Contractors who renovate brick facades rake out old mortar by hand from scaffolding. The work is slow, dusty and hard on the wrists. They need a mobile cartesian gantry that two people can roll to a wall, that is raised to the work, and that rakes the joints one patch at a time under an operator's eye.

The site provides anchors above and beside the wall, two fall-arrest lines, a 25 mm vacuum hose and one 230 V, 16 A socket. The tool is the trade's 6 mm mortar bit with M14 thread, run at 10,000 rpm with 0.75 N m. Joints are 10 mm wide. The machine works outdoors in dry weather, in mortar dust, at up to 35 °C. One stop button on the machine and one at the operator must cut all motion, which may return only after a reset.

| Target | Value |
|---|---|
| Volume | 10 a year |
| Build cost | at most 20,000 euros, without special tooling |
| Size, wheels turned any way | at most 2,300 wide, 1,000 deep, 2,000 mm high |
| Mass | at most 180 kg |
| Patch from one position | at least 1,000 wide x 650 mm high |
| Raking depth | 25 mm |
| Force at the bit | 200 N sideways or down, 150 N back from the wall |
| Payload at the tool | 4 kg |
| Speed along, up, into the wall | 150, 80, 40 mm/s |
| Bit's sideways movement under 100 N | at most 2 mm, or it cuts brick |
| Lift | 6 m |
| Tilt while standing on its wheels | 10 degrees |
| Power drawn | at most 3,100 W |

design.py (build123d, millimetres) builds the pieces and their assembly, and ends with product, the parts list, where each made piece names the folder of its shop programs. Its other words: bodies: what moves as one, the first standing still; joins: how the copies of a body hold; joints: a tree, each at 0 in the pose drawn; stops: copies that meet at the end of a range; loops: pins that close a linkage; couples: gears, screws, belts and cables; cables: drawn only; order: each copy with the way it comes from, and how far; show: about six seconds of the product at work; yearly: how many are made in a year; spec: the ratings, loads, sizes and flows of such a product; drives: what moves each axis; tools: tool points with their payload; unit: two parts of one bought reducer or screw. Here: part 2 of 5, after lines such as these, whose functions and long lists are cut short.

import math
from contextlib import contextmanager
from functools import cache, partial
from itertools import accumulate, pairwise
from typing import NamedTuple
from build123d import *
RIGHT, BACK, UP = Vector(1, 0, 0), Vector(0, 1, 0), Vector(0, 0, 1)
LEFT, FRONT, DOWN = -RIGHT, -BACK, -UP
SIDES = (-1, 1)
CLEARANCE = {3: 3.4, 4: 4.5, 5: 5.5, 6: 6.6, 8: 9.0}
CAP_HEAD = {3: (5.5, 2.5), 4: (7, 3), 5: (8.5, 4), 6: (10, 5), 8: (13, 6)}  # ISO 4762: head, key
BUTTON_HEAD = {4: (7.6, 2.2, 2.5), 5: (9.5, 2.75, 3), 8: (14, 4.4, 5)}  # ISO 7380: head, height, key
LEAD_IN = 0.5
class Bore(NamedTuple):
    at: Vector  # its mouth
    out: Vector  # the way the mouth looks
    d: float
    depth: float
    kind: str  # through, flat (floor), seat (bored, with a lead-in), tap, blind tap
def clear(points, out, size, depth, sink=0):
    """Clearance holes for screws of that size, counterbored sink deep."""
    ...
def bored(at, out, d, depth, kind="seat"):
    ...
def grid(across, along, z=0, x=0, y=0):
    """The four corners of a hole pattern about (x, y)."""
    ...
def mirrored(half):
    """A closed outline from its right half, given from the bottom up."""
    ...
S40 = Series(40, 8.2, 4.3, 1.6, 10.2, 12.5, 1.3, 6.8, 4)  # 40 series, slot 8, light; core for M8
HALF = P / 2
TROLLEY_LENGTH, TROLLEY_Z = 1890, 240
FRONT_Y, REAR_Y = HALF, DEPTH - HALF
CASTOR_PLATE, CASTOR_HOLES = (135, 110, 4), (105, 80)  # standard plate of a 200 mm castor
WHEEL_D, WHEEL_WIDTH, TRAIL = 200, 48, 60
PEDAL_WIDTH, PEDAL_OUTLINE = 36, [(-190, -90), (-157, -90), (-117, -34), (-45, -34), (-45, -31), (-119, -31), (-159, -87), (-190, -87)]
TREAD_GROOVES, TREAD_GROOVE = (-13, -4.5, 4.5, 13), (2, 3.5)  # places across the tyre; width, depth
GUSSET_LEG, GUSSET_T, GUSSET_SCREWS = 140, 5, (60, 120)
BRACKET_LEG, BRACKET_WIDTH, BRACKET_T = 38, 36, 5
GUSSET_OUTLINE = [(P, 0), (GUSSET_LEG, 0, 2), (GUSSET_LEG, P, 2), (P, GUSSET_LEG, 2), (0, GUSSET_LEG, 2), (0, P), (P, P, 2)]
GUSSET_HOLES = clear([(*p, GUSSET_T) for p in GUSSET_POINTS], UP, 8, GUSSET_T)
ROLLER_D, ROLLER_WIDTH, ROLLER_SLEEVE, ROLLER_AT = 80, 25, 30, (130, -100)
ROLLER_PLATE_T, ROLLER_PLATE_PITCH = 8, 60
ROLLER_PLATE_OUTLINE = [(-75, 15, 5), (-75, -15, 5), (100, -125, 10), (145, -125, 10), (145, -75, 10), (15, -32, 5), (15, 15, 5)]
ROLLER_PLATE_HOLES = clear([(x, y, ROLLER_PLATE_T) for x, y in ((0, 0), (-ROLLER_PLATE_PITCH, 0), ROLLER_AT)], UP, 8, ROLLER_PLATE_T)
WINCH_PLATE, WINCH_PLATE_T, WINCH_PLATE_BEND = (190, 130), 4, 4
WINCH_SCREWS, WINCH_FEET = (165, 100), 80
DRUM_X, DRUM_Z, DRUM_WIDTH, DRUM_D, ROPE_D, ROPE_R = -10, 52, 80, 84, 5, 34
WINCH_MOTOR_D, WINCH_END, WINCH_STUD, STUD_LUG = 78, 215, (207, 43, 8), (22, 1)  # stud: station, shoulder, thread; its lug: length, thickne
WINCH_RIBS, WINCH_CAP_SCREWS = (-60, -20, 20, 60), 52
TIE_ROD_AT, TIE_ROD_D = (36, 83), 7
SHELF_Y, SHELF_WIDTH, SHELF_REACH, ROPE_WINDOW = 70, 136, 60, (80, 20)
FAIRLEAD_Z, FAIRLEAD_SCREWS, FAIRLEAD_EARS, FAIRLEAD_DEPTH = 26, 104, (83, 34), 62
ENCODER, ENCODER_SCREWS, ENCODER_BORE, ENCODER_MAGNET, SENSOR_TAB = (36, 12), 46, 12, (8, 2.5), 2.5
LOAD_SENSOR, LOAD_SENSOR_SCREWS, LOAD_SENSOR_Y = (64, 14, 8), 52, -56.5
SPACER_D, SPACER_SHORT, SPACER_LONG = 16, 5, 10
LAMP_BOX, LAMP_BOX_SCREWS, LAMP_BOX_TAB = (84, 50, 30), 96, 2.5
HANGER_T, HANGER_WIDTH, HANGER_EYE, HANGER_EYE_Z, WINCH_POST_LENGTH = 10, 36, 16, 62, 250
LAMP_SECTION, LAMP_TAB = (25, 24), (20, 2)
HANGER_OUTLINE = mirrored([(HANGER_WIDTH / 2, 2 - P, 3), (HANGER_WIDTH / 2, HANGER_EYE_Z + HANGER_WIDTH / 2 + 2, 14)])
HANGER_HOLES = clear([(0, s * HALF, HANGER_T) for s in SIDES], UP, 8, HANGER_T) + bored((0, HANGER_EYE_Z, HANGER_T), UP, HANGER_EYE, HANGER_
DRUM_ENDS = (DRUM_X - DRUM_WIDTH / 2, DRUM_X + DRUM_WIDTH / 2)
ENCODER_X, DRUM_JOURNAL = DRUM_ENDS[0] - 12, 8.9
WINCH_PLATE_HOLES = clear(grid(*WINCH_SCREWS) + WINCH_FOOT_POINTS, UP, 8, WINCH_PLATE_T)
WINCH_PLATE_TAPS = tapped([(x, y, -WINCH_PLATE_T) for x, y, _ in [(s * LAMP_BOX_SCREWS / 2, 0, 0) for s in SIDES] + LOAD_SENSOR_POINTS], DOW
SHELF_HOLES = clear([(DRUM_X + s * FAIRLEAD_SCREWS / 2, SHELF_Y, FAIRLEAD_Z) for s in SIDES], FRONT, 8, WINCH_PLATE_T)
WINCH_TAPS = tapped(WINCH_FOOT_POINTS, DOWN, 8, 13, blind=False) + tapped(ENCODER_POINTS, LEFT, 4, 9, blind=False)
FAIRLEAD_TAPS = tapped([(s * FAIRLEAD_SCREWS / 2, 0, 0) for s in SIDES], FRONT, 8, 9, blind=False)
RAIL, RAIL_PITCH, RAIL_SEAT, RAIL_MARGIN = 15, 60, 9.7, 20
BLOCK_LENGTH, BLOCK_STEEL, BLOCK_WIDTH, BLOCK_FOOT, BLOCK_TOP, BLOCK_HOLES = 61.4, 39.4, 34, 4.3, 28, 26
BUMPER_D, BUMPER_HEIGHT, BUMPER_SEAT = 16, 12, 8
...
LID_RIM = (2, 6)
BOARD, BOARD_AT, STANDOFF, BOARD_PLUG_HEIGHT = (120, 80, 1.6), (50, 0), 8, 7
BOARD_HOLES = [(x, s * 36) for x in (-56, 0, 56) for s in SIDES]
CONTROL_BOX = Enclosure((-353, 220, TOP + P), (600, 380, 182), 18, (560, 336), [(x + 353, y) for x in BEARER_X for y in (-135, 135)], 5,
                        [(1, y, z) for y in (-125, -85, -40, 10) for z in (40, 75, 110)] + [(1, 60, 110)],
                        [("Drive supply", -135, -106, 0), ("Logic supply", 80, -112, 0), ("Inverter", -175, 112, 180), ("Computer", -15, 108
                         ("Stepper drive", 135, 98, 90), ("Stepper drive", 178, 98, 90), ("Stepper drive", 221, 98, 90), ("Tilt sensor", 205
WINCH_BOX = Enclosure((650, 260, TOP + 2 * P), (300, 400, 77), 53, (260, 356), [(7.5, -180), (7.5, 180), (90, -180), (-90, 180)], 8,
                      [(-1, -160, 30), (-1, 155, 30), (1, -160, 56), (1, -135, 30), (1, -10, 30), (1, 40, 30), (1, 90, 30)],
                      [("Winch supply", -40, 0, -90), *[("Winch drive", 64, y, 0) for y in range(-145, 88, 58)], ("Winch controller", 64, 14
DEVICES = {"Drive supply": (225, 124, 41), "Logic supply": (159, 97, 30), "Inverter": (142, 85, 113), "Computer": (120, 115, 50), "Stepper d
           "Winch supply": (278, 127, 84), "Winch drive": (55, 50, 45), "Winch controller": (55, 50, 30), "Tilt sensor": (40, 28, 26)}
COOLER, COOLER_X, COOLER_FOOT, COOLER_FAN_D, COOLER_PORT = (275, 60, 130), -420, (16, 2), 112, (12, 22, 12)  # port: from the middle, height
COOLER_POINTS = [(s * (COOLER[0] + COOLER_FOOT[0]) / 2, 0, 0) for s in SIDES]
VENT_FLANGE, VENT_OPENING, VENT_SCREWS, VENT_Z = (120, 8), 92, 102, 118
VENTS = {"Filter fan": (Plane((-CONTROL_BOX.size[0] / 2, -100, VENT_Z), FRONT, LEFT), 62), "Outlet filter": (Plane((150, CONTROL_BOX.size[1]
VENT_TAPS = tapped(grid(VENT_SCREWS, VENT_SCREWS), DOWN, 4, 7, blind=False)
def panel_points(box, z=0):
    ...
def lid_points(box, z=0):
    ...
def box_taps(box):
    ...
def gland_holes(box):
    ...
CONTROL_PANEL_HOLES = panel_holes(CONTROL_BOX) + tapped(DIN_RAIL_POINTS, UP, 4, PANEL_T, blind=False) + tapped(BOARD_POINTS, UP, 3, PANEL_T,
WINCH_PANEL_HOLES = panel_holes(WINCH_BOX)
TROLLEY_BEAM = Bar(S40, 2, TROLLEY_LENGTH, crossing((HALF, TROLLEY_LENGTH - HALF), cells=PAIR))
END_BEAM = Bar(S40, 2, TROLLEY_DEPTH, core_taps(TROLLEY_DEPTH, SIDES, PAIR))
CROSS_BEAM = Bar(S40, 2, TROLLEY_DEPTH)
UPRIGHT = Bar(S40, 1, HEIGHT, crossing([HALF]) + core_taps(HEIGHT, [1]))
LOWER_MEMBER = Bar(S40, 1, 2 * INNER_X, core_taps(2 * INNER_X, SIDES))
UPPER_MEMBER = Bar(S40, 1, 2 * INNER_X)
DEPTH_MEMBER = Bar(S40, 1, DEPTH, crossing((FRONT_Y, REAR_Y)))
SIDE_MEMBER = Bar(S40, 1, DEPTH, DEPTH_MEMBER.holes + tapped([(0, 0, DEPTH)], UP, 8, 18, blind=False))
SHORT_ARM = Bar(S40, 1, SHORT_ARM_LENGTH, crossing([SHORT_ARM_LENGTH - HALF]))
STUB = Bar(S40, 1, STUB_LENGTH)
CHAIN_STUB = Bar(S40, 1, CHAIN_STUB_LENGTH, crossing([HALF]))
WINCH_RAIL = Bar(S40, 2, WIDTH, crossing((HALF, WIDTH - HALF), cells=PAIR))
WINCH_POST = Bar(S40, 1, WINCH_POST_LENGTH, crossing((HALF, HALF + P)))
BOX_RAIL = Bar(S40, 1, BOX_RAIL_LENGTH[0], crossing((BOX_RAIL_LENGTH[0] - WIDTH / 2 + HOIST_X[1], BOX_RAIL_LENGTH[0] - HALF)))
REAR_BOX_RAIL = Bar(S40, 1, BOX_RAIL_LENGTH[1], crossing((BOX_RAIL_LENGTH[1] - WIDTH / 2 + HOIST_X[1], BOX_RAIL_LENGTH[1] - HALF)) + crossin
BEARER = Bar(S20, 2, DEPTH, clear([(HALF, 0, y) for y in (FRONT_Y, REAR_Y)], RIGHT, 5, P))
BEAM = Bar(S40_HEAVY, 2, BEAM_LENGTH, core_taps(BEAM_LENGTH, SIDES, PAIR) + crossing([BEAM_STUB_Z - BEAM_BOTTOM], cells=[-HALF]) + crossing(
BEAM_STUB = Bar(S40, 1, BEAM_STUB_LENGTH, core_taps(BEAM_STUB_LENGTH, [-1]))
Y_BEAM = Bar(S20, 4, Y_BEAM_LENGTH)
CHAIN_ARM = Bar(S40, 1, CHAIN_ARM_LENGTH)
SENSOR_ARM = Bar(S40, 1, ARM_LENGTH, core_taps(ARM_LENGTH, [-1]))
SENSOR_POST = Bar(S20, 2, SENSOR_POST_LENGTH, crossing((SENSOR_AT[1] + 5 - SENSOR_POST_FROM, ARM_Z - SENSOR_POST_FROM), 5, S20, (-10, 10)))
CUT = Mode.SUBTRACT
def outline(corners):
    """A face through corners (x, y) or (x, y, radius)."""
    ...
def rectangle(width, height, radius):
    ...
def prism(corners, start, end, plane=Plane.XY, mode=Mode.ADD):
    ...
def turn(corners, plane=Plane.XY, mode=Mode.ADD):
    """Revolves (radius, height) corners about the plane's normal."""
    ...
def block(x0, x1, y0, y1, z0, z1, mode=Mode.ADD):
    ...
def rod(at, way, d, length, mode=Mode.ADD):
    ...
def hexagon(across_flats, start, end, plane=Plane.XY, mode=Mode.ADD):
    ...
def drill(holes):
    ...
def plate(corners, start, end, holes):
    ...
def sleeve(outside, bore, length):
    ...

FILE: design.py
@cache
def slot_section(series, cells):
    half = series.grid / 2
    centres = [(k - (cells - 1) / 2) * series.grid for k in range(cells)]
    floor = half - series.depth
    flank = [(floor - series.web, floor), (series.cavity, series.cavity + series.web), (series.cavity, half - series.skin)]
    if series.lip > series.skin:
        flank += [(series.slot / 2 + series.skin, half - series.skin), (series.slot / 2 + series.skin, half - series.lip)]
    slot = outline(mirrored(flank + [(series.slot / 2, half - series.lip), (series.slot / 2, half + 1)]))
    near, far = series.cavity + series.skin, half - series.skin
    rise = [(series.depth, floor - series.web), (half - near, near - series.web), (half - near, far)]
    chamber = outline(mirrored([(x, -y) for x, y in reversed(rise)] + rise))
    corner = outline([(near, near, 0.5), (far, near, 0.5), (far, far, series.radius - series.skin), (near, far, 0.5)]) if series is S40 else None
    with BuildSketch() as section:
        RectangleRounded(cells * series.grid, series.grid, series.radius)
        with Locations(*[(x, 0) for x in centres]):
            Circle(series.core / 2, mode=CUT)
        for x, angle in [(x, a) for x in centres for a in (0, 180)] + [(centres[0], 90), (centres[-1], -90)]:
            add(Pos(x, 0) * Rot(0, 0, angle) * slot, mode=CUT)
        for x in centres[1:]:
            add(Pos(x - half, 0) * chamber, mode=CUT)
        for x, angle in [(centres[-1], 0), (centres[0], 90), (centres[0], 180), (centres[-1], 270)] if corner else []:
            add(Pos(x, 0) * Rot(0, 0, angle) * corner, mode=CUT)
    return section.sketch


def slot_bar(bar):
    with BuildPart() as piece:
        extrude(slot_section(bar.series, bar.cells), bar.length, dir=UP)
        drill(bar.holes)
    return piece.part


# ================================================================ made pieces: profiles
def make_trolley_beam():
    return slot_bar(TROLLEY_BEAM)


def make_end_beam():
    return slot_bar(END_BEAM)


def make_cross_beam():
    return slot_bar(CROSS_BEAM)


def make_upright():
    return slot_bar(UPRIGHT)


def make_lower_member():
    return slot_bar(LOWER_MEMBER)


def make_upper_member():
    return slot_bar(UPPER_MEMBER)


def make_depth_member():
    return slot_bar(DEPTH_MEMBER)


def make_side_member():
    return slot_bar(SIDE_MEMBER)


def make_short_arm():
    return slot_bar(SHORT_ARM)


def make_stub():
    return slot_bar(STUB)


def make_chain_stub():
    return slot_bar(CHAIN_STUB)


def make_winch_rail():
    return slot_bar(WINCH_RAIL)


def make_winch_post():
    return slot_bar(WINCH_POST)


def make_rear_box_rail():
    return slot_bar(REAR_BOX_RAIL)


def make_box_rail():
    return slot_bar(BOX_RAIL)


def make_bearer():
    return slot_bar(BEARER)


def make_beam():
    return slot_bar(BEAM)


def make_beam_stub():
    return slot_bar(BEAM_STUB)


def make_y_beam():
    return slot_bar(Y_BEAM)


def make_chain_arm():
    return slot_bar(CHAIN_ARM)


def make_sensor_arm():
    return slot_bar(SENSOR_ARM)


def make_sensor_post():
    return slot_bar(SENSOR_POST)


# ================================================================ made pieces: sheet
def make_gusset():
    return plate(GUSSET_OUTLINE, 0, GUSSET_T, GUSSET_HOLES)


def make_roller_plate():
    return plate(ROLLER_PLATE_OUTLINE, 0, ROLLER_PLATE_T, ROLLER_PLATE_HOLES)


def make_hanger_plate():
    return plate(HANGER_OUTLINE, 0, HANGER_T, HANGER_HOLES)


def flag(ends):
    return plate([(x, side * s * FLAG_WIDTH / 2, 2) for side, x in zip(SIDES, ends) for s in SIDES], 0, FLAG_T, FLAG_TAPS)


def make_short_flag():
    return flag(SHORT_FLAG)


def make_long_flag():
    return flag(LONG_FLAG)


def make_link_plate():
    return plate(LINK_PLATE_OUTLINE, 0, LINK_PLATE_T, LINK_PLATE_HOLES)


def panel(box, holes):
    with BuildPart() as piece:
        prism(rectangle(*box.panel, 5), 0, PANEL_T)
        for device, x, y, angle in box.devices:
            length, width = [size - 2 * PANEL_RIM for size in DEVICES[device][:2]]
            if width > 2 * PANEL_RIM:
                prism(rectangle(length, width, 8), 0, PANEL_T, Plane((x, y, 0), RIGHT.rotate(Axis.Z, angle), UP), CUT)
        drill(holes)
    return piece.part


def make_control_panel():
    return panel(CONTROL_BOX, CONTROL_PANEL_HOLES)


def make_winch_panel():
    return panel(WINCH_BOX, WINCH_PANEL_HOLES)


def make_sensor_plate():
    with BuildPart() as piece:
        prism(rectangle(*SENSOR_PLATE[:2], 3), 0, SENSOR_PLATE[2])
        drill(SENSOR_PLATE_HOLES)
        with BuildSketch():
            with Locations(*SENSOR_PLATE_VENTS):
                SlotOverall(14, 4, rotation=90)
        extrude(amount=SENSOR_PLATE[2], mode=CUT)
    return piece.part


def make_winch_plate():
    t, r = WINCH_PLATE_T, WINCH_PLATE_BEND
    edge = WINCH_PLATE[1] / 2
    with BuildPart() as piece:
        prism(rectangle(*WINCH_PLATE, 6), -t, 0)
        shelf = [(edge, -t), (SHELF_Y + t, -t, r + t), (SHELF_Y + t, SHELF_REACH), (SHELF_Y, SHELF_REACH), (SHELF_Y, 0, r), (edge, 0)]
        prism(shelf, DRUM_X - SHELF_WIDTH / 2, DRUM_X + SHELF_WIDTH / 2, Plane.YZ)
        fillet(piece.edges().filter_by(Axis.Y).group_by(Axis.Z)[-1], 6)
        prism(rectangle(*ROPE_WINDOW, 8), -t, 0, Plane((DRUM_X, SHELF_Y, FAIRLEAD_Z), RIGHT, FRONT), CUT)
        drill(WINCH_PLATE_HOLES + WINCH_PLATE_TAPS + SHELF_HOLES)
    return piece.part


# ================================================================ made pieces: milled
def make_lower_plate():
    with BuildPart() as piece:
        prism(LOWER_PLATE_OUTLINE, 0, X_PLATE_T)
        block(-SHAFT_CHANNEL[0] / 2, SHAFT_CHANNEL[0] / 2, -100, 100, 0, SHAFT_CHANNEL[1], CUT)
        drill(LOWER_PLATE_HOLES)
    return piece.part


def make_upper_plate():
    with BuildPart() as piece:
        prism(UPPER_PLATE_OUTLINE, 0, X_PLATE_T)
        prism(PINION_WINDOW, 0, X_PLATE_T, mode=CUT)
        block(-SHAFT_CHANNEL[0] / 2, SHAFT_CHANNEL[0] / 2, -100, 100, 0, SHAFT_CHANNEL[1], CUT)
        drill(UPPER_PLATE_HOLES)
    return piece.part


def make_beam_cap():
    return plate(CAP_OUTLINE, 0, CAP_T, CAP_HOLES)


def make_steady_block():
    return plate(STEADY_OUTLINE, -STEADY_T, 0, STEADY_HOLES)


def make_drive_plate():
    return plate(DRIVE_PLATE_OUTLINE, 0, DRIVE_PLATE_T, DRIVE_PLATE_HOLES)


def make_z_bearing_block():
    return plate(Z_BEARING_OUTLINE, -Z_BEARING_T, 0, Z_BEARING_HOLES)


def make_z_foot_block():
    return plate(Z_FOOT_OUTLINE, -Z_FOOT_T, 0, Z_FOOT_HOLES)


def make_z_nut_housing():
    return plate(Z_HOUSING_OUTLINE, -Z_HOUSING[2] / 2, Z_HOUSING[2] / 2, Z_HOUSING_HOLES)


def make_lantern():
    with BuildPart() as piece:
        prism(MOTOR_OUTLINE, 0, LANTERN_HEIGHT)
        drill(LANTERN_HOLES)
        with BuildSketch(Plane((MOTOR_SQUARE / 2, 0, LANTERN_WINDOW_Z), BACK, RIGHT)):  # for the set screws of locknut and coupling
            SlotOverall(LANTERN_WINDOW[1], LANTERN_WINDOW[0], rotation=90)
        extrude(amount=-MOTOR_SQUARE / 4, mode=CUT)
    return piece.part


def make_carriage_plate():
    return plate(CARRIAGE_OUTLINE, 0, CARRIAGE_T, CARRIAGE_HOLES)


def make_y_bearing_block():
    return plate(MOTOR_OUTLINE, -Y_BEARING_T, 0, Y_BEARING_HOLES)


def make_y_nut_housing():
    return plate(Y_HOUSING_OUTLINE, -Y_HOUSING_LENGTH, 0, Y_HOUSING_HOLES)


def make_slide_plate():
    with BuildPart() as piece:
        prism(SLIDE_OUTLINE, 0, SLIDE_T)
        block(SLIDE_ENDS[0], SLIDE_ENDS[1], -SLIDE_CHANNEL[0] / 2, SLIDE_CHANNEL[0] / 2, 0, SLIDE_CHANNEL[1], CUT)
        drill(SLIDE_HOLES)
    return piece.part


def make_roll_stop():
    return plate(ROLL_STOP_OUTLINE, 0, ROLL_STOP[2], ROLL_STOP_HOLES)


def make_spindle_clamp():
    with BuildPart() as piece:
        prism(CLAMP_OUTLINE, -CLAMP_LENGTH / 2, CLAMP_LENGTH / 2)
        drill(CLAMP_HOLES + CLAMP_PEGS)
        block(-CLAMP_SLIT / 2, CLAMP_SLIT / 2, -CLAMP_LUG[1], 0, -CLAMP_LENGTH / 2, CLAMP_LENGTH / 2, CUT)
    return piece.part


# ================================================================ made pieces: turned, printed, board
def make_short_spacer():
    return sleeve(SPACER_D, CLEARANCE[8], SPACER_SHORT)


def make_long_spacer():
    return sleeve(SPACER_D, CLEARANCE[8], SPACER_LONG)


def make_z_sleeve():
    return sleeve(16, BEARINGS["7001"][0] + 0.2, SLEEVE_LENGTH)


def make_y_sleeve():
    return sleeve(12, BEARINGS["708"][0] + 0.2, SLEEVE_LENGTH)

def make_cross_shaft():
    with BuildPart() as piece:
        rod((0, 0, 0), UP, SHAFT_D, SHAFT_LENGTH)
        chamfer(piece.edges().filter_by(GeomType.CIRCLE), LEAD_IN)  # leads bearings and gears on
        drill(SHAFT_HOLES)
    return piece.part


def gear_section(teeth):
    """Involute teeth, with a gap toward +X."""
    pressure, pitch = math.radians(PRESSURE_ANGLE), MODULE * teeth / 2
    base, root, tip = pitch * math.cos(pressure), pitch - 1.25 * MODULE, pitch + MODULE
    foot = max(base, root)

    def flank(tooth, side, r):
        lean = math.acos(min(1, base / r))
        half = (TOOTH_PITCH / 2 - BACKLASH) / (2 * pitch) + math.tan(pressure) - pressure - math.tan(lean) + lean
        angle = 2 * math.pi * (tooth + 0.5) / teeth + side * half
        return r * math.cos(angle), r * math.sin(angle)

    with BuildSketch() as section:
        with BuildLine():
            for k in range(teeth):
                for side in SIDES:
                    ThreePointArc(*[flank(k, side, r) for r in (foot, pitch, tip)])
                    if foot > root:
                        Line(flank(k, side, root), flank(k, side, foot))
                RadiusArc(flank(k, -1, tip), flank(k, 1, tip), -tip)
                RadiusArc(flank(k, 1, root), flank(k + 1, -1, root), -root)
        make_face()
    return section.sketch


def gear_hub(length):
    return [(PINION_HUB / 2, PINION_WIDTH), (PINION_HUB / 2, length - LEAD_IN), (PINION_HUB / 2 - LEAD_IN, length), (0, length)]


def make_pinion():
    with BuildPart() as piece:
        extrude(Plane.XY.offset(PINION_BOSS[1]) * gear_section(PINION_TEETH), PINION_WIDTH, dir=UP)
        turn([(0, 0), (PINION_BOSS[0] / 2, 0), (PINION_BOSS[0] / 2, PINION_WIDTH), *gear_hub(PINION_LENGTH)])
        drill(bored((0, 0, PINION_LENGTH), UP, SHAFT_D, PINION_LENGTH) + PINION_HOLES)
    return piece.part


def make_shaft_gear():
    with BuildPart() as piece:
        extrude(gear_section(SHAFT_TEETH), PINION_WIDTH, dir=UP)
        turn([(0, PINION_WIDTH), *gear_hub(GEAR_LENGTH)])
        drill(bored((0, 0, GEAR_LENGTH), UP, SHAFT_D, GEAR_LENGTH) + SHAFT_GEAR_HOLES)
    return piece.part


def make_drive_gear():
    with BuildPart() as piece:
        extrude(gear_section(DRIVE_TEETH), PINION_WIDTH, dir=UP)
        turn([(0, PINION_WIDTH), *gear_hub(GEAR_LENGTH)])
        drill(bored((0, 0, GEAR_LENGTH), UP, REDUCER_SHAFT[0], GEAR_LENGTH) + DRIVE_GEAR_HOLES)
        block(0, KEYWAY_TO, -REDUCER_KEY[0] / 2, REDUCER_KEY[0] / 2, 0, GEAR_LENGTH, CUT)
    return piece.part


def make_dust_hood():
    """A slit collar, cut free of the hood over half its round, clamps it on the spindle's nose."""
    seat, r, (collar_d, collar), (lug, half) = SPINDLE_NOSE[0] / 2 + 0.1, HOOD_D / 2, HOOD_COLLAR, HOOD_LUG
    d, station, reach = HOOD_SPIGOT
    floor = collar + HOOD_SLIT
    with BuildPart() as piece:
        turn([(0, 0), (collar_d / 2, 0), (collar_d / 2, floor), (r, floor), (r, HOOD_LENGTH), (0, HOOD_LENGTH)])
        block(0, lug, -half, half, 0, collar)
        rod((0, 0, station), FRONT, d, reach)
        turn([(0, 0), (seat + 1, 0), (seat, 1), (seat, floor + HOOD_WALL), (r - HOOD_WALL, floor + HOOD_WALL), (r - HOOD_WALL, HOOD_LENGTH), (0, HOOD_LENGTH)], mode=CUT)
        rod((0, 0, station), FRONT, d - 2 * HOOD_WALL, reach, CUT)
        block(0, lug, -HOOD_SLIT / 2, HOOD_SLIT / 2, 0, floor, CUT)
        block(0, lug, -r, r, collar, floor, CUT)
        drill(clear([HOOD_SCREW_AT], BACK, 4, 2 * half))
    return piece.part


def make_gear_guard():
    inside, rear, roof, neck = GUARD_HALF - GUARD_WALL, GEAR_CENTRES + GUARD_HALF - GUARD_WALL, GUARD_HEIGHT - GUARD_WALL, SHAFT_D / 2 + 2
    with BuildPart() as piece:
        prism(GUARD_OUTLINE, 0, GUARD_HEIGHT)
        for x, y, _ in GUARD_POINTS:
            rod((x, y, 0), UP, GUARD_BOSS, GUARD_HEIGHT)
        prism(mirrored([(inside, GUARD_FRONT), (inside, rear, 18)]), 0, roof, mode=CUT)
        prism(mirrored([(neck, GUARD_FRONT), (neck, neck, SHAFT_D / 2)]), roof, GUARD_HEIGHT, mode=CUT)
        drill(clear([(x, y, GUARD_HEIGHT) for x, y, _ in GUARD_POINTS], UP, 4, GUARD_HEIGHT))
    return piece.part


def make_cable_guide():
    """Stands on Y = 0, the edge of the Y beam; a cable lies in its hook, or is tied to its side."""
    height = CABLE_GUIDE_OUTLINE[-1][1]
    with BuildPart() as piece:
        prism(CABLE_GUIDE_OUTLINE, -CABLE_GUIDE_T / 2, CABLE_GUIDE_T / 2)
        drill(clear([(0, height, 0)], BACK, 5, height, height - CABLE_GUIDE_SEAT))
    return piece.part


def make_pinion_guard():
    """Its cheeks fill the nips on both sides of the mesh; Z = 0 is the beam cap's face."""
    half, front, roof_end, cheek_end, height = PINION_GUARD
    r, inside, edge = PINION_R + MODULE + PINION_GUARD_GAP, height - GUARD_WALL, 3.5
    with BuildPart() as piece:
        prism(mirrored([(half, 0), (half, height - edge), (half - edge, height)]), -roof_end, -front, Plane.XZ)
        block(-half, half, roof_end, cheek_end, PINION_BOSS[1], height - edge)
        turn([(0, 0), (r, 0), (r, inside - PINION_GUARD_GAP), (r - PINION_GUARD_GAP, inside), (0, inside)], mode=CUT)
        rod((0, 0, 0), UP, PINION_HUB + 2 * PINION_GUARD_GAP, height, CUT)
        drill(clear([(x, y, height) for x, y, _ in PINION_GUARD_POINTS], UP, 4, height))
    return piece.part


def make_io_board():
    return plate(rectangle(*BOARD[:2], 2), 0, BOARD[2], [Bore(Vector(*p, BOARD[2]), UP, 3.2, BOARD[2], "through") for p in BOARD_HOLES])


# ================================================================ bought pieces: fasteners
def make_cap_screw(d, length):
    head, key = CAP_HEAD[d]
    with BuildPart() as piece:
        turn([(0, -length), (0.4 * d, -length), (d / 2, 0.1 * d - length), (d / 2, 0), (head / 2, 0), (head / 2, 0.9 * d), (head / 2 - 0.1 * d, d), (0, d)])
        hexagon(key, 0.45 * d, d, mode=CUT)
    return piece.part


def make_button_screw(d, length):
    head, height, key = BUTTON_HEAD[d]
    with BuildPart() as piece:
        turn([(0, -length), (0.4 * d, -length), (d / 2, 0.1 * d - length), (d / 2, 0), (head / 2, 0), (head / 2, 0.15 * height), (0.42 * head, 0.6 * height), (0.22 * head, height), (0, height)])
        hexagon(key, 0.4 * height, height, mode=CUT)
    return piece.part


def make_flanged_screw(d, length):
    """ISO 7380-2: its flange bridges a slot."""
    with BuildPart() as piece:
        add(make_button_screw(d, length))
        rod((0, 0, 0), UP, 2.36 * d, 0.2 * d)
    return piece.part


def make_set_screw(d, length):
    with BuildPart() as piece:
        turn([(0, -length), (0.38 * d, -length), (d / 2, 0.12 * d - length), (d / 2, 0), (0, 0)])
        hexagon(d / 2, -0.45 * d, 0, mode=CUT)
    return piece.part


def make_nut(d, across_flats, height):
    with BuildPart() as piece:
        hexagon(across_flats, 0, height)
        rod((0, 0, 0), UP, d, height, CUT)
    return piece.part


def make_stop_nut():
    with BuildPart() as piece:
        hexagon(13, 0, 6.8)
        turn([(0, 6.8), (6.1, 6.8), (5.2, 9.2), (0, 9.2)])
        rod((0, 0, 0), UP, 8, 9.2, CUT)
    return piece.part


def make_locknut(d):
    """Square, with a brass-tipped set screw toward +X."""
    square, height = LOCKNUTS[d]
    with BuildPart() as piece:
        prism(rectangle(square, square, 2), 0, height)
        rod((0, 0, 0), UP, d, height, CUT)
        hexagon(2, -1.5, 0, Plane((square / 2, 0, height / 2), BACK, RIGHT), CUT)
    return piece.part


def make_seal_washer(d):
    return sleeve(SEAL_WASHERS[d][0], d + 0.1, SEAL_WASHERS[d][1])


def slot_nut_depths(series):
    return series.lip, series.lip + (6.5 if series is S40 else 3.2)


def make_slot_nut(series, d):
    """Lies along X under the lips of a slot whose face is Z = 0."""
    top, bottom = slot_nut_depths(series)
    half, length = (6.75, 20 if d == 8 else 16) if series is S40 else (5, 10)
    with BuildPart() as piece:
        prism(mirrored([(half - 1.4, -bottom), (half, 1.4 - bottom), (half, -top)]), -length / 2, length / 2, Plane.YZ)
        rod((0, 0, 0), DOWN, d, bottom, CUT)
    return piece.part


def make_corner_bracket():
    leg, t, half = BRACKET_LEG, BRACKET_T, BRACKET_WIDTH / 2
    with BuildPart() as piece:
        prism([(0, 0), (leg, 0), (leg, t), (t, leg), (0, leg)], -half, half, Plane.XZ)
        block(t, leg, 4 - half, half - 4, t, leg, CUT)
        drill(clear([(HALF, 0, t)], UP, 8, t) + clear([(t, 0, HALF)], RIGHT, 8, t))
    return piece.part


def make_spring_pin():
    return sleeve(PIN_D, 3, PIN_LENGTH)


def make_standoff():
    with BuildPart() as piece:
        hexagon(5.5, 0, STANDOFF)
        rod((0, 0, 0), DOWN, 3, 5)
        rod((0, 0, STANDOFF), DOWN, 3, 6, CUT)
    return piece.part


def make_inner_ring(size):
    bore, ring, _, width = BEARINGS[size]
    return sleeve(ring, bore, width)


def make_outer_ring(size):
    _, ring, outside, width = BEARINGS[size]
    return sleeve(outside, ring + 0.1, width)


# ================================================================ bought pieces: castors and rollers
def make_castor_plate():
    length, width, t = CASTOR_PLATE
    with BuildPart() as piece:
        prism(rectangle(length, width, 10), -t, 0)
        turn([(0, -t), (0, -24), (10, -24), (10, -14), (36, -14), (43, -9, 5), (43, -t)])
        drill(clear(grid(*CASTOR_HOLES), UP, 8, t))
    return piece.part


def make_castor_fork():  # the brake that its pedal works is left out
    axle = WHEEL_D / 2 - TROLLEY_Z
    cheek = [(-TRAIL - 14, axle - 14, 12), (-TRAIL + 14, axle - 14, 8), (34, -70, 30), (38, -28), (-TRAIL + 2, -28, 6)]
    with BuildPart() as piece:
        prism(cheek, -34, 34, Plane.YZ)
        block(-30, 30, -100, 100, -200, -33, CUT)
        prism(PEDAL_OUTLINE, -PEDAL_WIDTH / 2, PEDAL_WIDTH / 2, Plane.YZ)
        turn([(0, -28), (38, -28), (42, -24), (42, -18), (36, -14.1), (10.1, -14.1), (10.1, -24.1), (0, -24.1)])
        rod((-34, -TRAIL, axle), RIGHT, 20, 68)
        for side in SIDES:
            hexagon(19, 34, 42, Plane((0, -TRAIL, axle), BACK, RIGHT * side))
        rod((42, -TRAIL, axle), RIGHT, 12, 6)
    return piece.part


def make_castor_wheel():
    r, w = WHEEL_D / 2, WHEEL_WIDTH / 2
    side = [(10.1, 29.8), (22, 29.8), (24, 12), (62, 12), (68, w - 2), (76, w - 2), (78, w), (r - 3, w, 9), (r, 7)]
    width, depth = TREAD_GROOVE
    with BuildPart() as piece:
        turn([(x, -z, *rest) for x, z, *rest in side] + side[::-1])
        for z in TREAD_GROOVES:
            turn([(r - depth, z - width / 2), (r + 1, z - width / 2), (r + 1, z + width / 2), (r - depth, z + width / 2)], mode=CUT)
    return piece.part


def make_roller():
    r, w = ROLLER_D / 2, ROLLER_WIDTH / 2
    side = [(6.1, w), (12, w), (14, w - 4), (26, w - 4), (28, w), (r, w, 6)]
    with BuildPart() as piece:
        turn([(x, -z, *rest) for x, z, *rest in side] + side[::-1])
    return piece.part


def make_roller_sleeve():
    end, w = ROLLER_SLEEVE / 2, ROLLER_WIDTH / 2 + 0.2
    with BuildPart() as piece:
        turn([(4.2, -end), (9, -end), (9, -w), (6, -w), (6, w), (9, w), (9, end), (4.2, end)])
    return piece.part


# ================================================================ bought pieces: winches and lamps
DRUM_PLANE = Plane((0, 0, DRUM_Z), BACK, RIGHT)


def make_winch():
    """Foot, end bracket, planetary gear housing with load brake, and motor."""
    left, right = DRUM_ENDS[0] - 1, DRUM_ENDS[1] + 1
    r = WINCH_MOTOR_D / 2
    y, z = TIE_ROD_AT
    cheek = mirrored([(48, 0), (48, z - 12, 20), (y + 8, z + 9, 7), (20, DRUM_Z + 47, 20)])
    with BuildPart() as piece:
        block(left, 72, -48, 48, 0, 7)
        prism(cheek, left - 11, left, Plane.YZ)
        prism(cheek, right, right + 10, Plane.YZ)
        turn([(0, right), (46, right), (46, 74, 4), (42, 74), (42, 86), (r + 1, 88), (r + 1, 104), (r, 105), (r, 200), (r + 1, 200),
              (r + 1, WINCH_END - 4, 3), (16, WINCH_END - 4), (14, WINCH_END), (0, WINCH_END)], DRUM_PLANE)
        for angle in WINCH_RIBS:
            prism([(45, -1.5), (49, -1.5), (49, 1.5), (45, 1.5)], right + 10, 68, Plane((0, 0, DRUM_Z), UP.rotate(Axis.X, angle), RIGHT))
        for side in SIDES:
            rod((DRUM_X, side * WINCH_FEET / 2, 0), UP, 16, WINCH_TAPS[0].depth)
            rod((WINCH_STUD[0], 0, DRUM_Z), BACK * side, 8, WINCH_STUD[1])
            rod((WINCH_STUD[0], 0, DRUM_Z), BACK * side, 6, WINCH_STUD[1] + WINCH_STUD[2])
            hexagon(8, WINCH_END - 4, WINCH_END, Plane((0, 0, DRUM_Z + side * WINCH_CAP_SCREWS / 2), BACK, RIGHT))
            rod((left - 11, side * y, z), RIGHT, TIE_ROD_D, right - left + 21, CUT)
        rod((left - 8, 0, DRUM_Z), RIGHT, 20.2, right - left + 16, CUT)
        rod((ENCODER_X, 0, DRUM_Z), RIGHT, ENCODER_BORE, 4, CUT)
        drill(WINCH_TAPS)
    return piece.part


def make_winch_drum():
    """The drum with its rope wound on."""
    left, right = DRUM_ENDS
    flange, rope = 5, ROPE_R
    turns = round((DRUM_WIDTH - 2 * flange) / ROPE_D)
    with BuildPart() as piece:
        with BuildSketch(Plane.XZ):
            with Locations((left, 0), (right - flange, 0)):
                Rectangle(flange, DRUM_D / 2, align=Align.MIN)
            with Locations((left, 0)):
                Rectangle(DRUM_WIDTH, rope + 1, align=Align.MIN)
            with Locations((left - DRUM_JOURNAL, 0)):
                Rectangle(DRUM_WIDTH + 2 * DRUM_JOURNAL, 10, align=Align.MIN)
            with Locations(*[(left + flange + (k + 0.5) * ROPE_D, rope) for k in range(turns)]):
                Circle(ROPE_D / 2)
        revolve(axis=Axis.X)
    return piece.part


def make_tie_rod():
    with BuildPart() as piece:
        rod((0, 0, DRUM_ENDS[0] - 12), UP, TIE_ROD_D, DRUM_WIDTH + 23)
        hexagon(10, DRUM_ENDS[0] - 16, DRUM_ENDS[0] - 12)
    return piece.part


def make_stud_lug():
    length, t = STUD_LUG
    with BuildPart() as piece:
        rod((0, 0, 0), UP, 11, t)
        block(0, 12, -3, 3, 0, t)
        rod((9, 0, 3), RIGHT, 6.5, length - 9)
        rod((0, 0, 0), UP, 6.4, t, CUT)
    return piece.part


def make_drum_encoder():
    """Lies on Z = 0, and reads the magnet on the drum's journal."""
    d, height = ENCODER
    with BuildPart() as piece:
        turn([(0, 0), (d / 2, 0), (d / 2, height, 4), (0, height)])
        prism(rectangle(ENCODER_SCREWS + 10, 10, 4), 0, SENSOR_TAB)
        drill(clear([(s * ENCODER_SCREWS / 2, 0, 0) for s in SIDES], DOWN, 4, SENSOR_TAB))
    return piece.part


def make_encoder_magnet():
    with BuildPart() as piece:
        rod((0, 0, 0), UP, *ENCODER_MAGNET)
    return piece.part


def make_load_sensor():
    length, width, height = LOAD_SENSOR
    with BuildPart() as piece:
        prism(rectangle(length, width, 3), 0, SENSOR_TAB)
        prism(rectangle(LOAD_SENSOR_SCREWS - 12, width, 1), 0, height)
        drill(clear([(s * LOAD_SENSOR_SCREWS / 2, 0, 0) for s in SIDES], DOWN, 4, SENSOR_TAB))
    return piece.part


def make_fairlead():
    """Stands on Y = 0; the rope leaves toward +Y."""
    x, y = FAIRLEAD_EARS[0] / 2, FAIRLEAD_EARS[1]
    half = FAIRLEAD_DEPTH / 2
    cheek = mirrored([(64, 0), (64, 4), (x + 8, y + 10, 9), (x - 10, y + 10, 8), (x - 10, y - 2)])
    with BuildPart() as piece:
        prism(cheek, -half, half)
        block(-70, 70, 3, 50, 3 - half, half - 3, CUT)
        block(-x + 2, x - 2, 0, 3, -16, 16, CUT)
        for side in SIDES:
            block(side * (x - 2), side * (x + 1), 3, 22, -half, half)
            rod((side * FAIRLEAD_SCREWS / 2, 0, 0), BACK, 15, FAIRLEAD_TAPS[0].depth)
        for side in SIDES:
            rod((side * x, y, -half), UP, 8, FAIRLEAD_DEPTH, CUT)
            rod((-x - 1, 13, side * 15), RIGHT, 8, 2 * x + 2, CUT)
        drill(FAIRLEAD_TAPS)
    return piece.part


def make_long_roller():
    x = FAIRLEAD_EARS[0] / 2
    with BuildPart() as piece:
        turn([(0, -x - 1), (4, -x - 1), (4, 2.5 - x), (9, 2.5 - x), (9, x - 2.5), (4, x - 2.5), (4, x + 1), (0, x + 1)])
    return piece.part


def make_cross_roller():
    half = FAIRLEAD_DEPTH / 2
    end = [(9, half - 3.5), (4, half - 3.5), (4, half), (6.5, half), (6.5, half + 3, 2), (0, half + 3)]
    with BuildPart() as piece:
        turn([(r, -z, *rest) for r, z, *rest in reversed(end)] + end)
    return piece.part


def make_lamp(length):
    """An LED bar along X on Z = 0, with a tab at each end."""
    width, height = LAMP_SECTION
    tab, t = LAMP_TAB
    with BuildPart() as piece:
        prism(mirrored([(width / 2, 0), (width / 2, height, 8)]), tab, length - tab, Plane.YZ)
        block(0, length, -8, 8, 0, t)
        drill(clear([(x, 0, t) for x in (tab / 2, length - tab / 2)], UP, 5, t))
    return piece.part


def make_lamp_box():
    length, width, height = LAMP_BOX
    with BuildPart() as piece:
        prism(rectangle(length, width, 4), 0, height)
        chamfer(piece.edges().group_by(Axis.Z)[-1], 2)
        block(-LAMP_BOX_SCREWS / 2 - 5, LAMP_BOX_SCREWS / 2 + 5, -10, 10, 0, LAMP_BOX_TAB)
        block(-length / 2, length / 2, -6, -4, height - 1, height, CUT)
        drill(clear([(s * LAMP_BOX_SCREWS / 2, 0, 0) for s in SIDES], DOWN, 4, LAMP_BOX_TAB))
    return piece.part


# ================================================================ bought pieces: guides and drives
def rail_section(play=0.0):
    half = RAIL / 2 + play
    return mirrored([(half, 0), (half, 4), (half - 2, 6), (half - 2, 8), (half, 10), (half, RAIL - 1.5), (half - 1.5, RAIL + play)])


def make_rail(length, holes):
    with BuildPart() as piece:
        prism(rail_section(), 0, length, Plane.YZ)
        with Locations(*[(x, 0, RAIL) for x in holes]):
            CounterBoreHole(CLEARANCE[4] / 2, 3.75, RAIL - RAIL_SEAT)
    return piece.part


def long_rail(holes):
    return make_rail(2 * RAIL_MARGIN + (holes - 1) * RAIL_PITCH, [RAIL_MARGIN + k * RAIL_PITCH for k in range(holes)])


def make_x_rail():
    return long_rail(X_RAIL_HOLES)


def make_z_rail():
    return long_rail(Z_RAIL_HOLES)


def make_y_rail():
    return make_rail(Y_RAIL_LENGTH, Y_RAIL_HOLES)


def make_guide_block():
    with BuildPart() as piece:
        block(-BLOCK_STEEL / 2, BLOCK_STEEL / 2, -BLOCK_WIDTH / 2, BLOCK_WIDTH / 2, BLOCK_FOOT, BLOCK_TOP)
        prism(rail_section(0.05), -BLOCK_STEEL, BLOCK_STEEL, Plane.YZ, CUT)
        drill(BLOCK_TAPS)
    return piece.part


def make_block_seals():
    """Ball returns and wipers at both ends of a block, and the seals under it."""
    with BuildPart() as piece:
        prism(mirrored([(BLOCK_WIDTH / 2 - 0.5, BLOCK_FOOT - 1), (BLOCK_WIDTH / 2 - 0.5, BLOCK_TOP - 1, 3)]), -BLOCK_LENGTH / 2, BLOCK_LENGTH / 2, Plane.YZ)
        block(-BLOCK_STEEL / 2, BLOCK_STEEL / 2, -BLOCK_WIDTH, BLOCK_WIDTH, BLOCK_FOOT, BLOCK_TOP, CUT)
        prism(rail_section(0.2), -BLOCK_LENGTH, BLOCK_LENGTH, Plane.YZ, CUT)
    return piece.part


def make_bumper():
    with BuildPart() as piece:
        turn([(CLEARANCE[4] / 2, 0), (BUMPER_D / 2, 0), (BUMPER_D / 2, BUMPER_HEIGHT, 1), (4, BUMPER_HEIGHT), (4, BUMPER_SEAT), (CLEARANCE[4] / 2, BUMPER_SEAT)])
    return piece.part


def make_rack():
    """Along X from a tooth gap; the pitch line is Y = 0, the teeth point to -Y."""
    lean = math.tan(math.radians(PRESSURE_ANGLE))
    root, tip = TOOTH_PITCH / 4 + 1.25 * MODULE * lean, TOOTH_PITCH / 4 - MODULE * lean
    teeth = [((k + 0.5) * TOOTH_PITCH + x, y) for k in range(RACK_TEETH) for x, y in ((-root, 1.25 * MODULE), (-tip, -MODULE), (tip, -MODULE), (root, 1.25 * MODULE))]
    length = RACK_TEETH * TOOTH_PITCH
    with BuildPart() as piece:
        prism([(0, RACK_BACK), (0, 1.25 * MODULE), *teeth, (length, 1.25 * MODULE), (length, RACK_BACK)], -RACK_WIDTH, 0)
        with Locations(*[(x, REAR_Y - SHAFT_Y - PINION_R, 0) for x in RACK_SCREWS]):
            Hole(CLEARANCE[5] / 2)
    return piece.part


def flat(d, end, mode=CUT, length=SHAFT_FLAT[1]):
    """The flat toward +X on a shaft that ends at that height, or its key in a hub."""
    block(d / 2 - SHAFT_FLAT[0], d / 2, -d / 2, d / 2, end - length, end, mode)


def make_motor():
    """NEMA 23 closed-loop stepper; its face is Z = 0."""
    half = MOTOR_SQUARE / 2
    with BuildPart() as piece:
        prism(MOTOR_OUTLINE, -MOTOR_LENGTH, 0)
        for x, y, _ in MOTOR_POINTS:
            block(math.copysign(18.5, x), math.copysign(half, x), math.copysign(18.5, y), math.copysign(half, y), -MOTOR_LENGTH, -MOTOR_FLANGE, CUT)
        rod((0, 0, 0), UP, *MOTOR_PILOT)
        rod((0, 0, MOTOR_PILOT[1]), DOWN, MOTOR_SHAFT[0] + 0.1, 8, CUT)
        rod((0, 0, -6), DOWN, 30.2, 62.2, CUT)
        block(half, MOTOR_SOCKET[0], -10, 10, MOTOR_SOCKET[2] - 10, MOTOR_SOCKET[2] + 10)  # socket for power and encoder
        drill(clear(MOTOR_POINTS, UP, 5, MOTOR_FLANGE))
    return piece.part


def make_motor_rotor():
    r, length = MOTOR_SHAFT[0] / 2, MOTOR_SHAFT[1]
    with BuildPart() as piece:
        turn([(0, -68.1), (15, -68.1), (15, -6.1), (r, -6.1), (r, length - LEAD_IN), (r - LEAD_IN, length), (0, length)])
        flat(MOTOR_SHAFT[0], length)
    return piece.part


def make_brake():
    """Spring-applied brake between motor and coupling; the motor sits on Z = -BRAKE_LENGTH."""
    with BuildPart() as piece:
        prism(MOTOR_OUTLINE, -BRAKE_LENGTH, 0)
        rod((0, 0, 0), UP, *MOTOR_PILOT)
        rod((0, 0, -BRAKE_LENGTH), UP, MOTOR_PILOT[0], 2, CUT)
        rod((0, 0, -BRAKE_LENGTH), UP, 16.2, 12, CUT)
        rod((0, 0, -24), UP, 40.2, 16.2, CUT)
        rod((0, 0, -10), UP, MOTOR_SHAFT[0] + 0.1, 12, CUT)
        drill(clear(MOTOR_POINTS, UP, 5, BRAKE_LENGTH))
    return piece.part


def make_brake_hub():
    r, length = MOTOR_SHAFT[0] / 2, MOTOR_SHAFT[1]
    floor = length + 1 - BRAKE_LENGTH
    with BuildPart() as piece:
        turn([(0, floor), (r, floor), (r, 3 - BRAKE_LENGTH), (8, 3 - BRAKE_LENGTH), (8, -23.9), (20, -23.9), (20, -7.9), (r, -7.9), (r, length), (0, length)])
        flat(MOTOR_SHAFT[0], floor, Mode.ADD)
        flat(MOTOR_SHAFT[0], length)
    return piece.part


def make_reducer():
    """60 mm planetary reducer with two stages; its output face is Z = 0."""
    square, length = REDUCER
    with BuildPart() as piece:
        rod((0, 0, 0), DOWN, square - 2, length)
        prism(rectangle(square, square, 3), -12, 0)
        prism(rectangle(square, square, 3), -length, 24 - length)
        rod((0, 0, 0), UP, *REDUCER_PILOT)
        rod((0, 0, REDUCER_PILOT[1]), DOWN, REDUCER_SHAFT[0] + 0.1, 14, CUT)
        rod((0, 0, -10), DOWN, 44.2, 34.2, CUT)
        rod((0, 0, -length), UP, 20.2, length - 40, CUT)
        rod((0, 0, -length), UP, MOTOR_PILOT[0], 2, CUT)
        drill(REDUCER_TAPS)
    return piece.part


def make_reducer_output():
    r, length = REDUCER_SHAFT[0] / 2, REDUCER_SHAFT[1]
    with BuildPart() as piece:
        turn([(0, -37), (22, -37), (22, -10.1), (r, -10.1), (r, length - LEAD_IN), (r - LEAD_IN, length), (0, length)])
        block(0, r + KEY_PROUD, -REDUCER_KEY[0] / 2, REDUCER_KEY[0] / 2, *REDUCER_KEY[1:])
    return piece.part


def make_reducer_input():
    r, floor = MOTOR_SHAFT[0] / 2, MOTOR_SHAFT[1] + 1 - REDUCER[1]
    with BuildPart() as piece:
        turn([(0, floor), (r, floor), (r, 3 - REDUCER[1]), (10, 3 - REDUCER[1]), (10, -44.1), (15, -44.1), (15, -37.2), (0, -37.2)])
        flat(MOTOR_SHAFT[0], floor, Mode.ADD)
    return piece.part


def coupling_taps(bore):
    return [Bore(Vector(COUPLING_D / 2, 0, z), RIGHT, 4, (COUPLING_D - d) / 2 + 1, "tap") for z, d in zip(COUPLING_SCREWS, (bore, MOTOR_SHAFT[0]))]


def make_coupling(bore):
    """Jaw coupling: the screw's end below, the motor's shaft above."""
    r, middle = COUPLING_D / 2, SCREW_END + 1 - COUPLING_FROM
    with BuildPart() as piece:
        turn([(bore / 2, 0), (r, 0), (r, middle - 2), (r - 1, middle - 2), (r - 1, middle + 2), (r, middle + 2), (r, COUPLING_LENGTH),
              (MOTOR_SHAFT[0] / 2, COUPLING_LENGTH), (MOTOR_SHAFT[0] / 2, middle), (bore / 2, middle)])
        drill(coupling_taps(bore))
    return piece.part


def fixed_end(d, bearing):
    """The screw's shoulder, journal, locknut thread and drive end; Z = 0 is the outer face of its bearings."""
    journal, _, _, width = BEARINGS[bearing]
    return [(d / 2, -2 * width), (journal / 2, -2 * width), (journal / 2, COUPLING_FROM - 1), (journal / 2 - 1, COUPLING_FROM - 1), (journal / 2 - 1, SCREW_END), (0, SCREW_END)]


def make_z_screw():  # its ball track is left out
    foot = Z_FOOT_TOP - Z_BEARING_TOP
    r = BEARINGS["6000"][0] / 2
    with BuildPart() as piece:
        turn([(0, foot - 11), (r, foot - 11), (r, foot), (r + 2, foot), (Z_SCREW_D / 2, foot + 2), *fixed_end(Z_SCREW_D, "7001")])
        flat(BEARINGS["7001"][0] - 2, SCREW_END, length=SCREW_END - COUPLING_FROM)
    return piece.part


def make_y_screw():  # its ball track is left out
    end = -2 * BEARINGS["708"][3] - Y_SCREW_LENGTH
    with BuildPart() as piece:
        turn([(0, end), (Y_SCREW_D / 2 - 1, end), (Y_SCREW_D / 2, end + 1), *fixed_end(Y_SCREW_D, "708")])
        flat(BEARINGS["708"][0] - 2, SCREW_END, length=SCREW_END - COUPLING_FROM)
    return piece.part


def make_ball_nut(nut, screw_d, points, size):
    """The flange stands on Z = 0."""
    body, length, flange, flats, t = nut
    with BuildPart() as piece:
        rod((0, 0, 0), UP, flange, t)
        block(-flats / 2, flats / 2, -flange, flange, 0, t, Mode.INTERSECT)
        rod((0, 0, 0), DOWN, body, length - t)
        rod((0, 0, t), DOWN, screw_d + 0.1, length, CUT)
        drill(clear(points, DOWN, size, t))
    return piece.part


def make_proximity_switch():
    """Senses toward +X."""
    length, width, height = SWITCH
    with BuildPart() as piece:
        prism(mirrored([(width / 2, 0), (width / 2, height, 2)]), SWITCH_REACH - length, SWITCH_REACH, Plane.YZ)
        prism(rectangle(SWITCH_FOOT[1], SWITCH_FOOT[0], 3), 0, SWITCH_FOOT[2])
        drill(clear(SWITCH_POINTS, DOWN, 5, SWITCH_FOOT[2]))
    return piece.part


def make_junction_box():
    width, height, depth = JUNCTION_BOX
    with BuildPart() as piece:
        prism(rectangle(width, height, 3), 0, depth - 3)
        prism(rectangle(width - 4, height - 4, 1), 2, depth, mode=CUT)
        block(-20, 20, 5, 17, 2, 32)  # terminal strip
        block(-21, 21, -height / 2, 3 - height / 2, 12, 32, CUT)  # cable entry
        drill(clear([(BEAM_X - HALF - JUNCTION_AT[0], z - JUNCTION_AT[1], 2) for z in JUNCTION_SCREWS], UP, 5, 2))
    return piece.part


def make_junction_lid():
    width, height, depth = JUNCTION_BOX
    with BuildPart() as piece:
        prism(rectangle(width, height, 3), depth - 3, depth)
        chamfer(piece.edges().group_by(Axis.Z)[-1], 1)
        prism(rectangle(width - 4, height - 4, 1), depth - 5, depth - 3)
    return piece.part

# ================================================================ bought pieces: head and sensors
def make_rubber_mount():  # its stud is cut to length; it is drawn as one piece that doesn't give
    r, top = MOUNT_D / 2, MOUNT_HEIGHT + MOUNT_STUD
    with BuildPart() as piece:
        turn([(0, 0), (r, 0), (r, 2), (r - 1.5, MOUNT_HEIGHT / 2, 15), (r, MOUNT_HEIGHT - 2), (r, MOUNT_HEIGHT), (4, MOUNT_HEIGHT), (4, top), (0, top)])
        drill(MOUNT_TAPS)
    return piece.part


def make_spindle():
    """Its back is Z = 0."""
    r, end = SPINDLE_D / 2, SPINDLE_LENGTH + SPINDLE_NOSE[1]
    with BuildPart() as piece:
        turn([(0, 0), (r, 0, 3), (r, 24), (r - 0.5, 25), (r, 26), (r, SPINDLE_LENGTH - 1), (r - 1, SPINDLE_LENGTH), (SPINDLE_NOSE[0] / 2, SPINDLE_LENGTH),
              (SPINDLE_NOSE[0] / 2, end), (8.05, end), (8.05, 160), (16.1, 160), (16.1, 60), (0, 60)])
    return piece.part


def make_spindle_rotor():
    with BuildPart() as piece:
        turn([(0, 60.1), (16, 60.1), (16, 159.9), (8, 159.9), (8, BIT_SEAT), (0, BIT_SEAT)])
        hexagon(17, BIT_SEAT - 6, BIT_SEAT)
        rod((0, 0, BIT_SEAT), UP, *SPINDLE_THREAD)
    return piece.part


def make_spindle_fitting(d):
    with BuildPart() as piece:
        hexagon(d, 0, 5)
        turn([(0, 5), (d / 2 - 1, 5), (d / 2 - 1, FITTING_LENGTH, 1.5), (0, FITTING_LENGTH)])
    return piece.part


def make_bit():
    tip = BIT_HUB + BIT_REACH
    with BuildPart() as piece:
        hexagon(19, 0, BIT_HUB - 3)
        turn([(0, BIT_HUB - 3), (9, BIT_HUB - 3), (BIT_D / 2, BIT_HUB), (BIT_D / 2, tip - 1), (BIT_D / 2 - 1, tip), (0, tip)])
        drill(BIT_TAPS)
        for side in SIDES:  # dust flutes
            rod((side * BIT_D / 2, 0, BIT_HUB + 6), UP, 2.5, BIT_REACH, CUT)
    return piece.part


def make_hood_brush():  # its bristles are drawn as one band
    r, seat = HOOD_D / 2, HOOD_D / 2 - HOOD_WALL - 0.1
    with BuildPart() as piece:
        turn([(seat - 2, -BRUSH_SEAT), (seat, -BRUSH_SEAT), (seat, 0), (r, 0), (r, BRUSH_LENGTH), (seat, BRUSH_LENGTH), (seat - 2, 0)])
    return piece.part


def make_cooler():
    """Radiator with two fans, pump and tank; the hose nipples and the lead are on its +X end."""
    length, depth, height = COOLER
    across, up, nipple = COOLER_PORT
    with BuildPart() as piece:
        prism(rectangle(length, depth, 4), 0, height)
        block(-length / 2 - COOLER_FOOT[0], length / 2 + COOLER_FOOT[0], -10, 10, 0, COOLER_FOOT[1])
        rod((length / 2 - 18, 0, height), UP, 24, 10)  # filler cap
        for side in SIDES:
            rod((length / 2, side * across, up), RIGHT, 10, nipple)
            for x in (10 - length / 2 + COOLER_FAN_D * k for k in (0.5, 1.55)):
                turn([(20, 0), (20, -3), (COOLER_FAN_D / 2, -3), (COOLER_FAN_D / 2, 0)], Plane((x, side * depth / 2, height / 2), z_dir=BACK * side), CUT)
        drill(clear(COOLER_POINTS, DOWN, 5, COOLER_FOOT[1]))
    return piece.part


def make_profile_sensor():
    """Camera and line laser; its back is Z = 0 and it looks toward -Z."""
    width, height, depth = SENSOR
    with BuildPart() as piece:
        prism(rectangle(width, height, 5), -depth, 0)
        for x, d in ((-36, 16), (32, 30)):
            rod((x, 0, -depth), UP, d, 2, CUT)
        drill(SENSOR_TAPS)
    return piece.part


def make_sensor_plug():
    with BuildPart() as piece:
        turn([(0, -8), (6, -8), (6, 0), (7, 0), (7, 4), (10, 4), (10, SENSOR_PLUG_LENGTH - 6, 2), (5, SENSOR_PLUG_LENGTH), (0, SENSOR_PLUG_LENGTH)])
    return piece.part


def make_distance_laser():
    """Looks toward +Y."""
    width, length, height = LASER
    with BuildPart() as piece:
        prism(rectangle(width, length, 2), 0, height)
        rod((0, length / 2, height / 2), FRONT, 9, 1, CUT)
        drill(clear([(0, 0, height)], UP, 5, height, 4))
    return piece.part


RANGE_SENSOR_PLANE = Plane((55, 0, -2), (math.cos(math.radians(RANGE_SENSOR_TILT)), math.sin(math.radians(RANGE_SENSOR_TILT)), 0), UP)
RANGE_SENSOR_POINTS = [(0, s * 18, 0) for s in SIDES]


def make_range_sensor():
    """Hangs tilted beside its foot, which lies on Z = 0."""
    width, height, depth = RANGE_SENSOR
    with BuildPart() as piece:
        prism(rectangle(width, height, 3), -depth, 0, RANGE_SENSOR_PLANE)
        block(-14, 26, -30, 28, -6, 0)
        for x, y, _ in grid(width - 14, height - 16) + [(s * (width / 2 - 7), 0, 0) for s in SIDES]:
            rod(RANGE_SENSOR_PLANE.from_local_coords((x, y, 0)), DOWN, 6, 3, CUT)
        rod(RANGE_SENSOR_PLANE.from_local_coords((-5, height / 2, -12)), RANGE_SENSOR_PLANE.y_dir, 16, 12)
        drill(clear(RANGE_SENSOR_POINTS, UP, 5, 6))
    return piece.part


def make_range_sensor_hood():
    width, height, depth = RANGE_SENSOR
    top = -height / 2
    with BuildPart() as piece:
        prism(mirrored([(width / 2 - 3, top - RANGE_SENSOR_HOOD, 3), (width / 2, top)]), -depth, 0, RANGE_SENSOR_PLANE)
    return piece.part


# ================================================================ bought pieces: cable chains; X runs along the chain, Y along its pins
def chain_cheeks(pin, end, outer):
    """Both side plates, round at the pin and square at end: the outer ones with a bore, the inner ones with a pin."""
    r = LINK_HEIGHT / 2
    near = LINK_WIDTH / 2 - (LINK_CHEEK if outer else 2 * LINK_CHEEK + 0.2)
    for side in SIDES:
        block(pin, end, side * near, side * (near + LINK_CHEEK), -r, r)
        rod((pin, side * near, 0), BACK * side, LINK_HEIGHT, LINK_CHEEK)
        rod((pin, side * near, 0), BACK * side, LINK_PIN + 0.2 * outer, LINK_WIDTH / 2 - near, CUT if outer else Mode.ADD)


def chain_webs(x0, x1):
    for side in SIDES:
        block(x0, x1, side * (LINK_WIDTH / 2 - 2 * LINK_CHEEK - 0.2), side * LINK_WIDTH / 2, -LINK_HEIGHT / 2, LINK_HEIGHT / 2)


def make_chain_link():  # its stop lugs are left out
    middle, r, inside = LINK_PITCH / 2, LINK_HEIGHT / 2, LINK_WIDTH / 2 - 2 * LINK_CHEEK
    with BuildPart() as piece:
        chain_webs(middle - 4, middle + 4)
        chain_cheeks(0, middle, True)
        chain_cheeks(LINK_PITCH, middle, False)
        for side in SIDES:
            block(middle - LINK_BAR[0] / 2, middle + LINK_BAR[0] / 2, 0.2 - inside, inside - 0.2, side * r, side * (r - LINK_BAR[1]))
    return piece.part


def make_chain_end(outer):  # the comb that the cables are tied to is left out
    r = LINK_HEIGHT / 2
    with BuildPart() as piece:
        chain_webs(19, CHAIN_END_LENGTH)
        chain_cheeks(0, 20, outer)
        block(22, CHAIN_END_LENGTH, -LINK_WIDTH / 2, LINK_WIDTH / 2, -CHAIN_SEAT, -r)
        drill(clear([(x, s * CHAIN_END_ACROSS / 2, -CHAIN_SEAT) for x in CHAIN_END_HOLES for s in SIDES], DOWN, 5, CHAIN_END_T))
    return piece.part


# ================================================================ bought pieces: enclosures and what they hold
def make_box(box, fittings=(), vents=()):
    length, width, height = box.size
    with BuildPart() as piece:
        prism(rectangle(length, width, 6), 0, height)
        prism(rectangle(length - 2 * BOX_WALL, width - 2 * BOX_WALL, 2), BOX_FLOOR, height, mode=CUT)
        for x, y, _ in lid_points(box):
            block(x - math.copysign(6, x), math.copysign(length / 2 - 3, x), y - math.copysign(6, y), math.copysign(width / 2 - 3, y), BOX_FLOOR, height)
        for at in panel_points(box, BOX_FLOOR):
            rod(at, UP, 12, BOX_BOSS)
        for plane, _ in vents:
            prism(rectangle(VENT_OPENING, VENT_OPENING, 3), -BOX_WALL, 0, plane, CUT)
            drill(clear([plane.from_local_coords(hole.at) for hole in VENT_TAPS], plane.z_dir, 4, BOX_WALL))
        drill([*box_taps(box), *gland_holes(box), *fittings, *clear([(*p, 0) for p in box.feet], DOWN, box.screw, BOX_FLOOR)])
    return piece.part


def make_lid(box, latch=0, rim=False):  # its gasket is left out
    length, width, _ = box.size
    with BuildPart() as piece:
        prism(rectangle(length, width, 6), 0, box.lid)
        chamfer(piece.edges().group_by(Axis.Z)[0], 1.5)
        fillet(piece.edges().group_by(Axis.Z)[-1], 3)
        if rim:
            prism(rectangle(length + 2 * LID_RIM[0], width + 2 * LID_RIM[0], 8), 0, LID_RIM[1])
        prism(rectangle(length - 2 * BOX_WALL, width - 2 * BOX_WALL, 2), 0, box.lid - BOX_WALL, mode=CUT)
        for x, y, _ in lid_points(box):
            block(x - math.copysign(7, x), math.copysign(length / 2 - 3, x), y - math.copysign(7, y), math.copysign(width / 2 - 3, y), 0, box.lid - 3)
        if latch:  # finger recess
            block(-latch / 2 - 3, latch / 2 + 3, 3 - width / 2, 16 - width / 2, 0, box.lid - 3)
            block(-latch / 2, latch / 2, -width / 2, 12 - width / 2, 3, box.lid - 3, CUT)
        drill(clear(lid_points(box, box.lid), UP, 5, box.lid, box.lid - LID_SEAT))
    return piece.part


def make_gland():
    with BuildPart() as piece:
        turn([(0, -GLAND_THREAD), (GLAND_D / 2, -GLAND_THREAD), (GLAND_D / 2, 0), (7.6, 0), (7.6, 5.5), (10.6, 5.5), (10.6, 19), (7.6, GLAND_LENGTH), (0, GLAND_LENGTH)])
        hexagon(19, 0, 3.5)
        rod((0, 0, GLAND_LENGTH), DOWN, GLAND_BORE, GLAND_LENGTH + GLAND_THREAD, CUT)
    return piece.part


def make_vent(piece_name):  # its gasket and filter mat are left out
    """Its louvred flange lies on Z = 0; what lies behind it goes through the wall."""
    (flange, t), body = VENT_FLANGE, VENT_OPENING - 0.6
    with BuildPart() as piece:
        prism(rectangle(flange, flange, 6), 0, t)
        prism(rectangle(body, body, 4), -VENTS[piece_name][1], 0)
        rod((0, 0, -VENTS[piece_name][1]), UP, body - 8, 4, CUT)
        with Locations((0, 0, t)):
            with GridLocations(0, 11, 1, 8):
                Box(body - 6, 7, t, mode=CUT)
        drill(VENT_TAPS)
    return piece.part
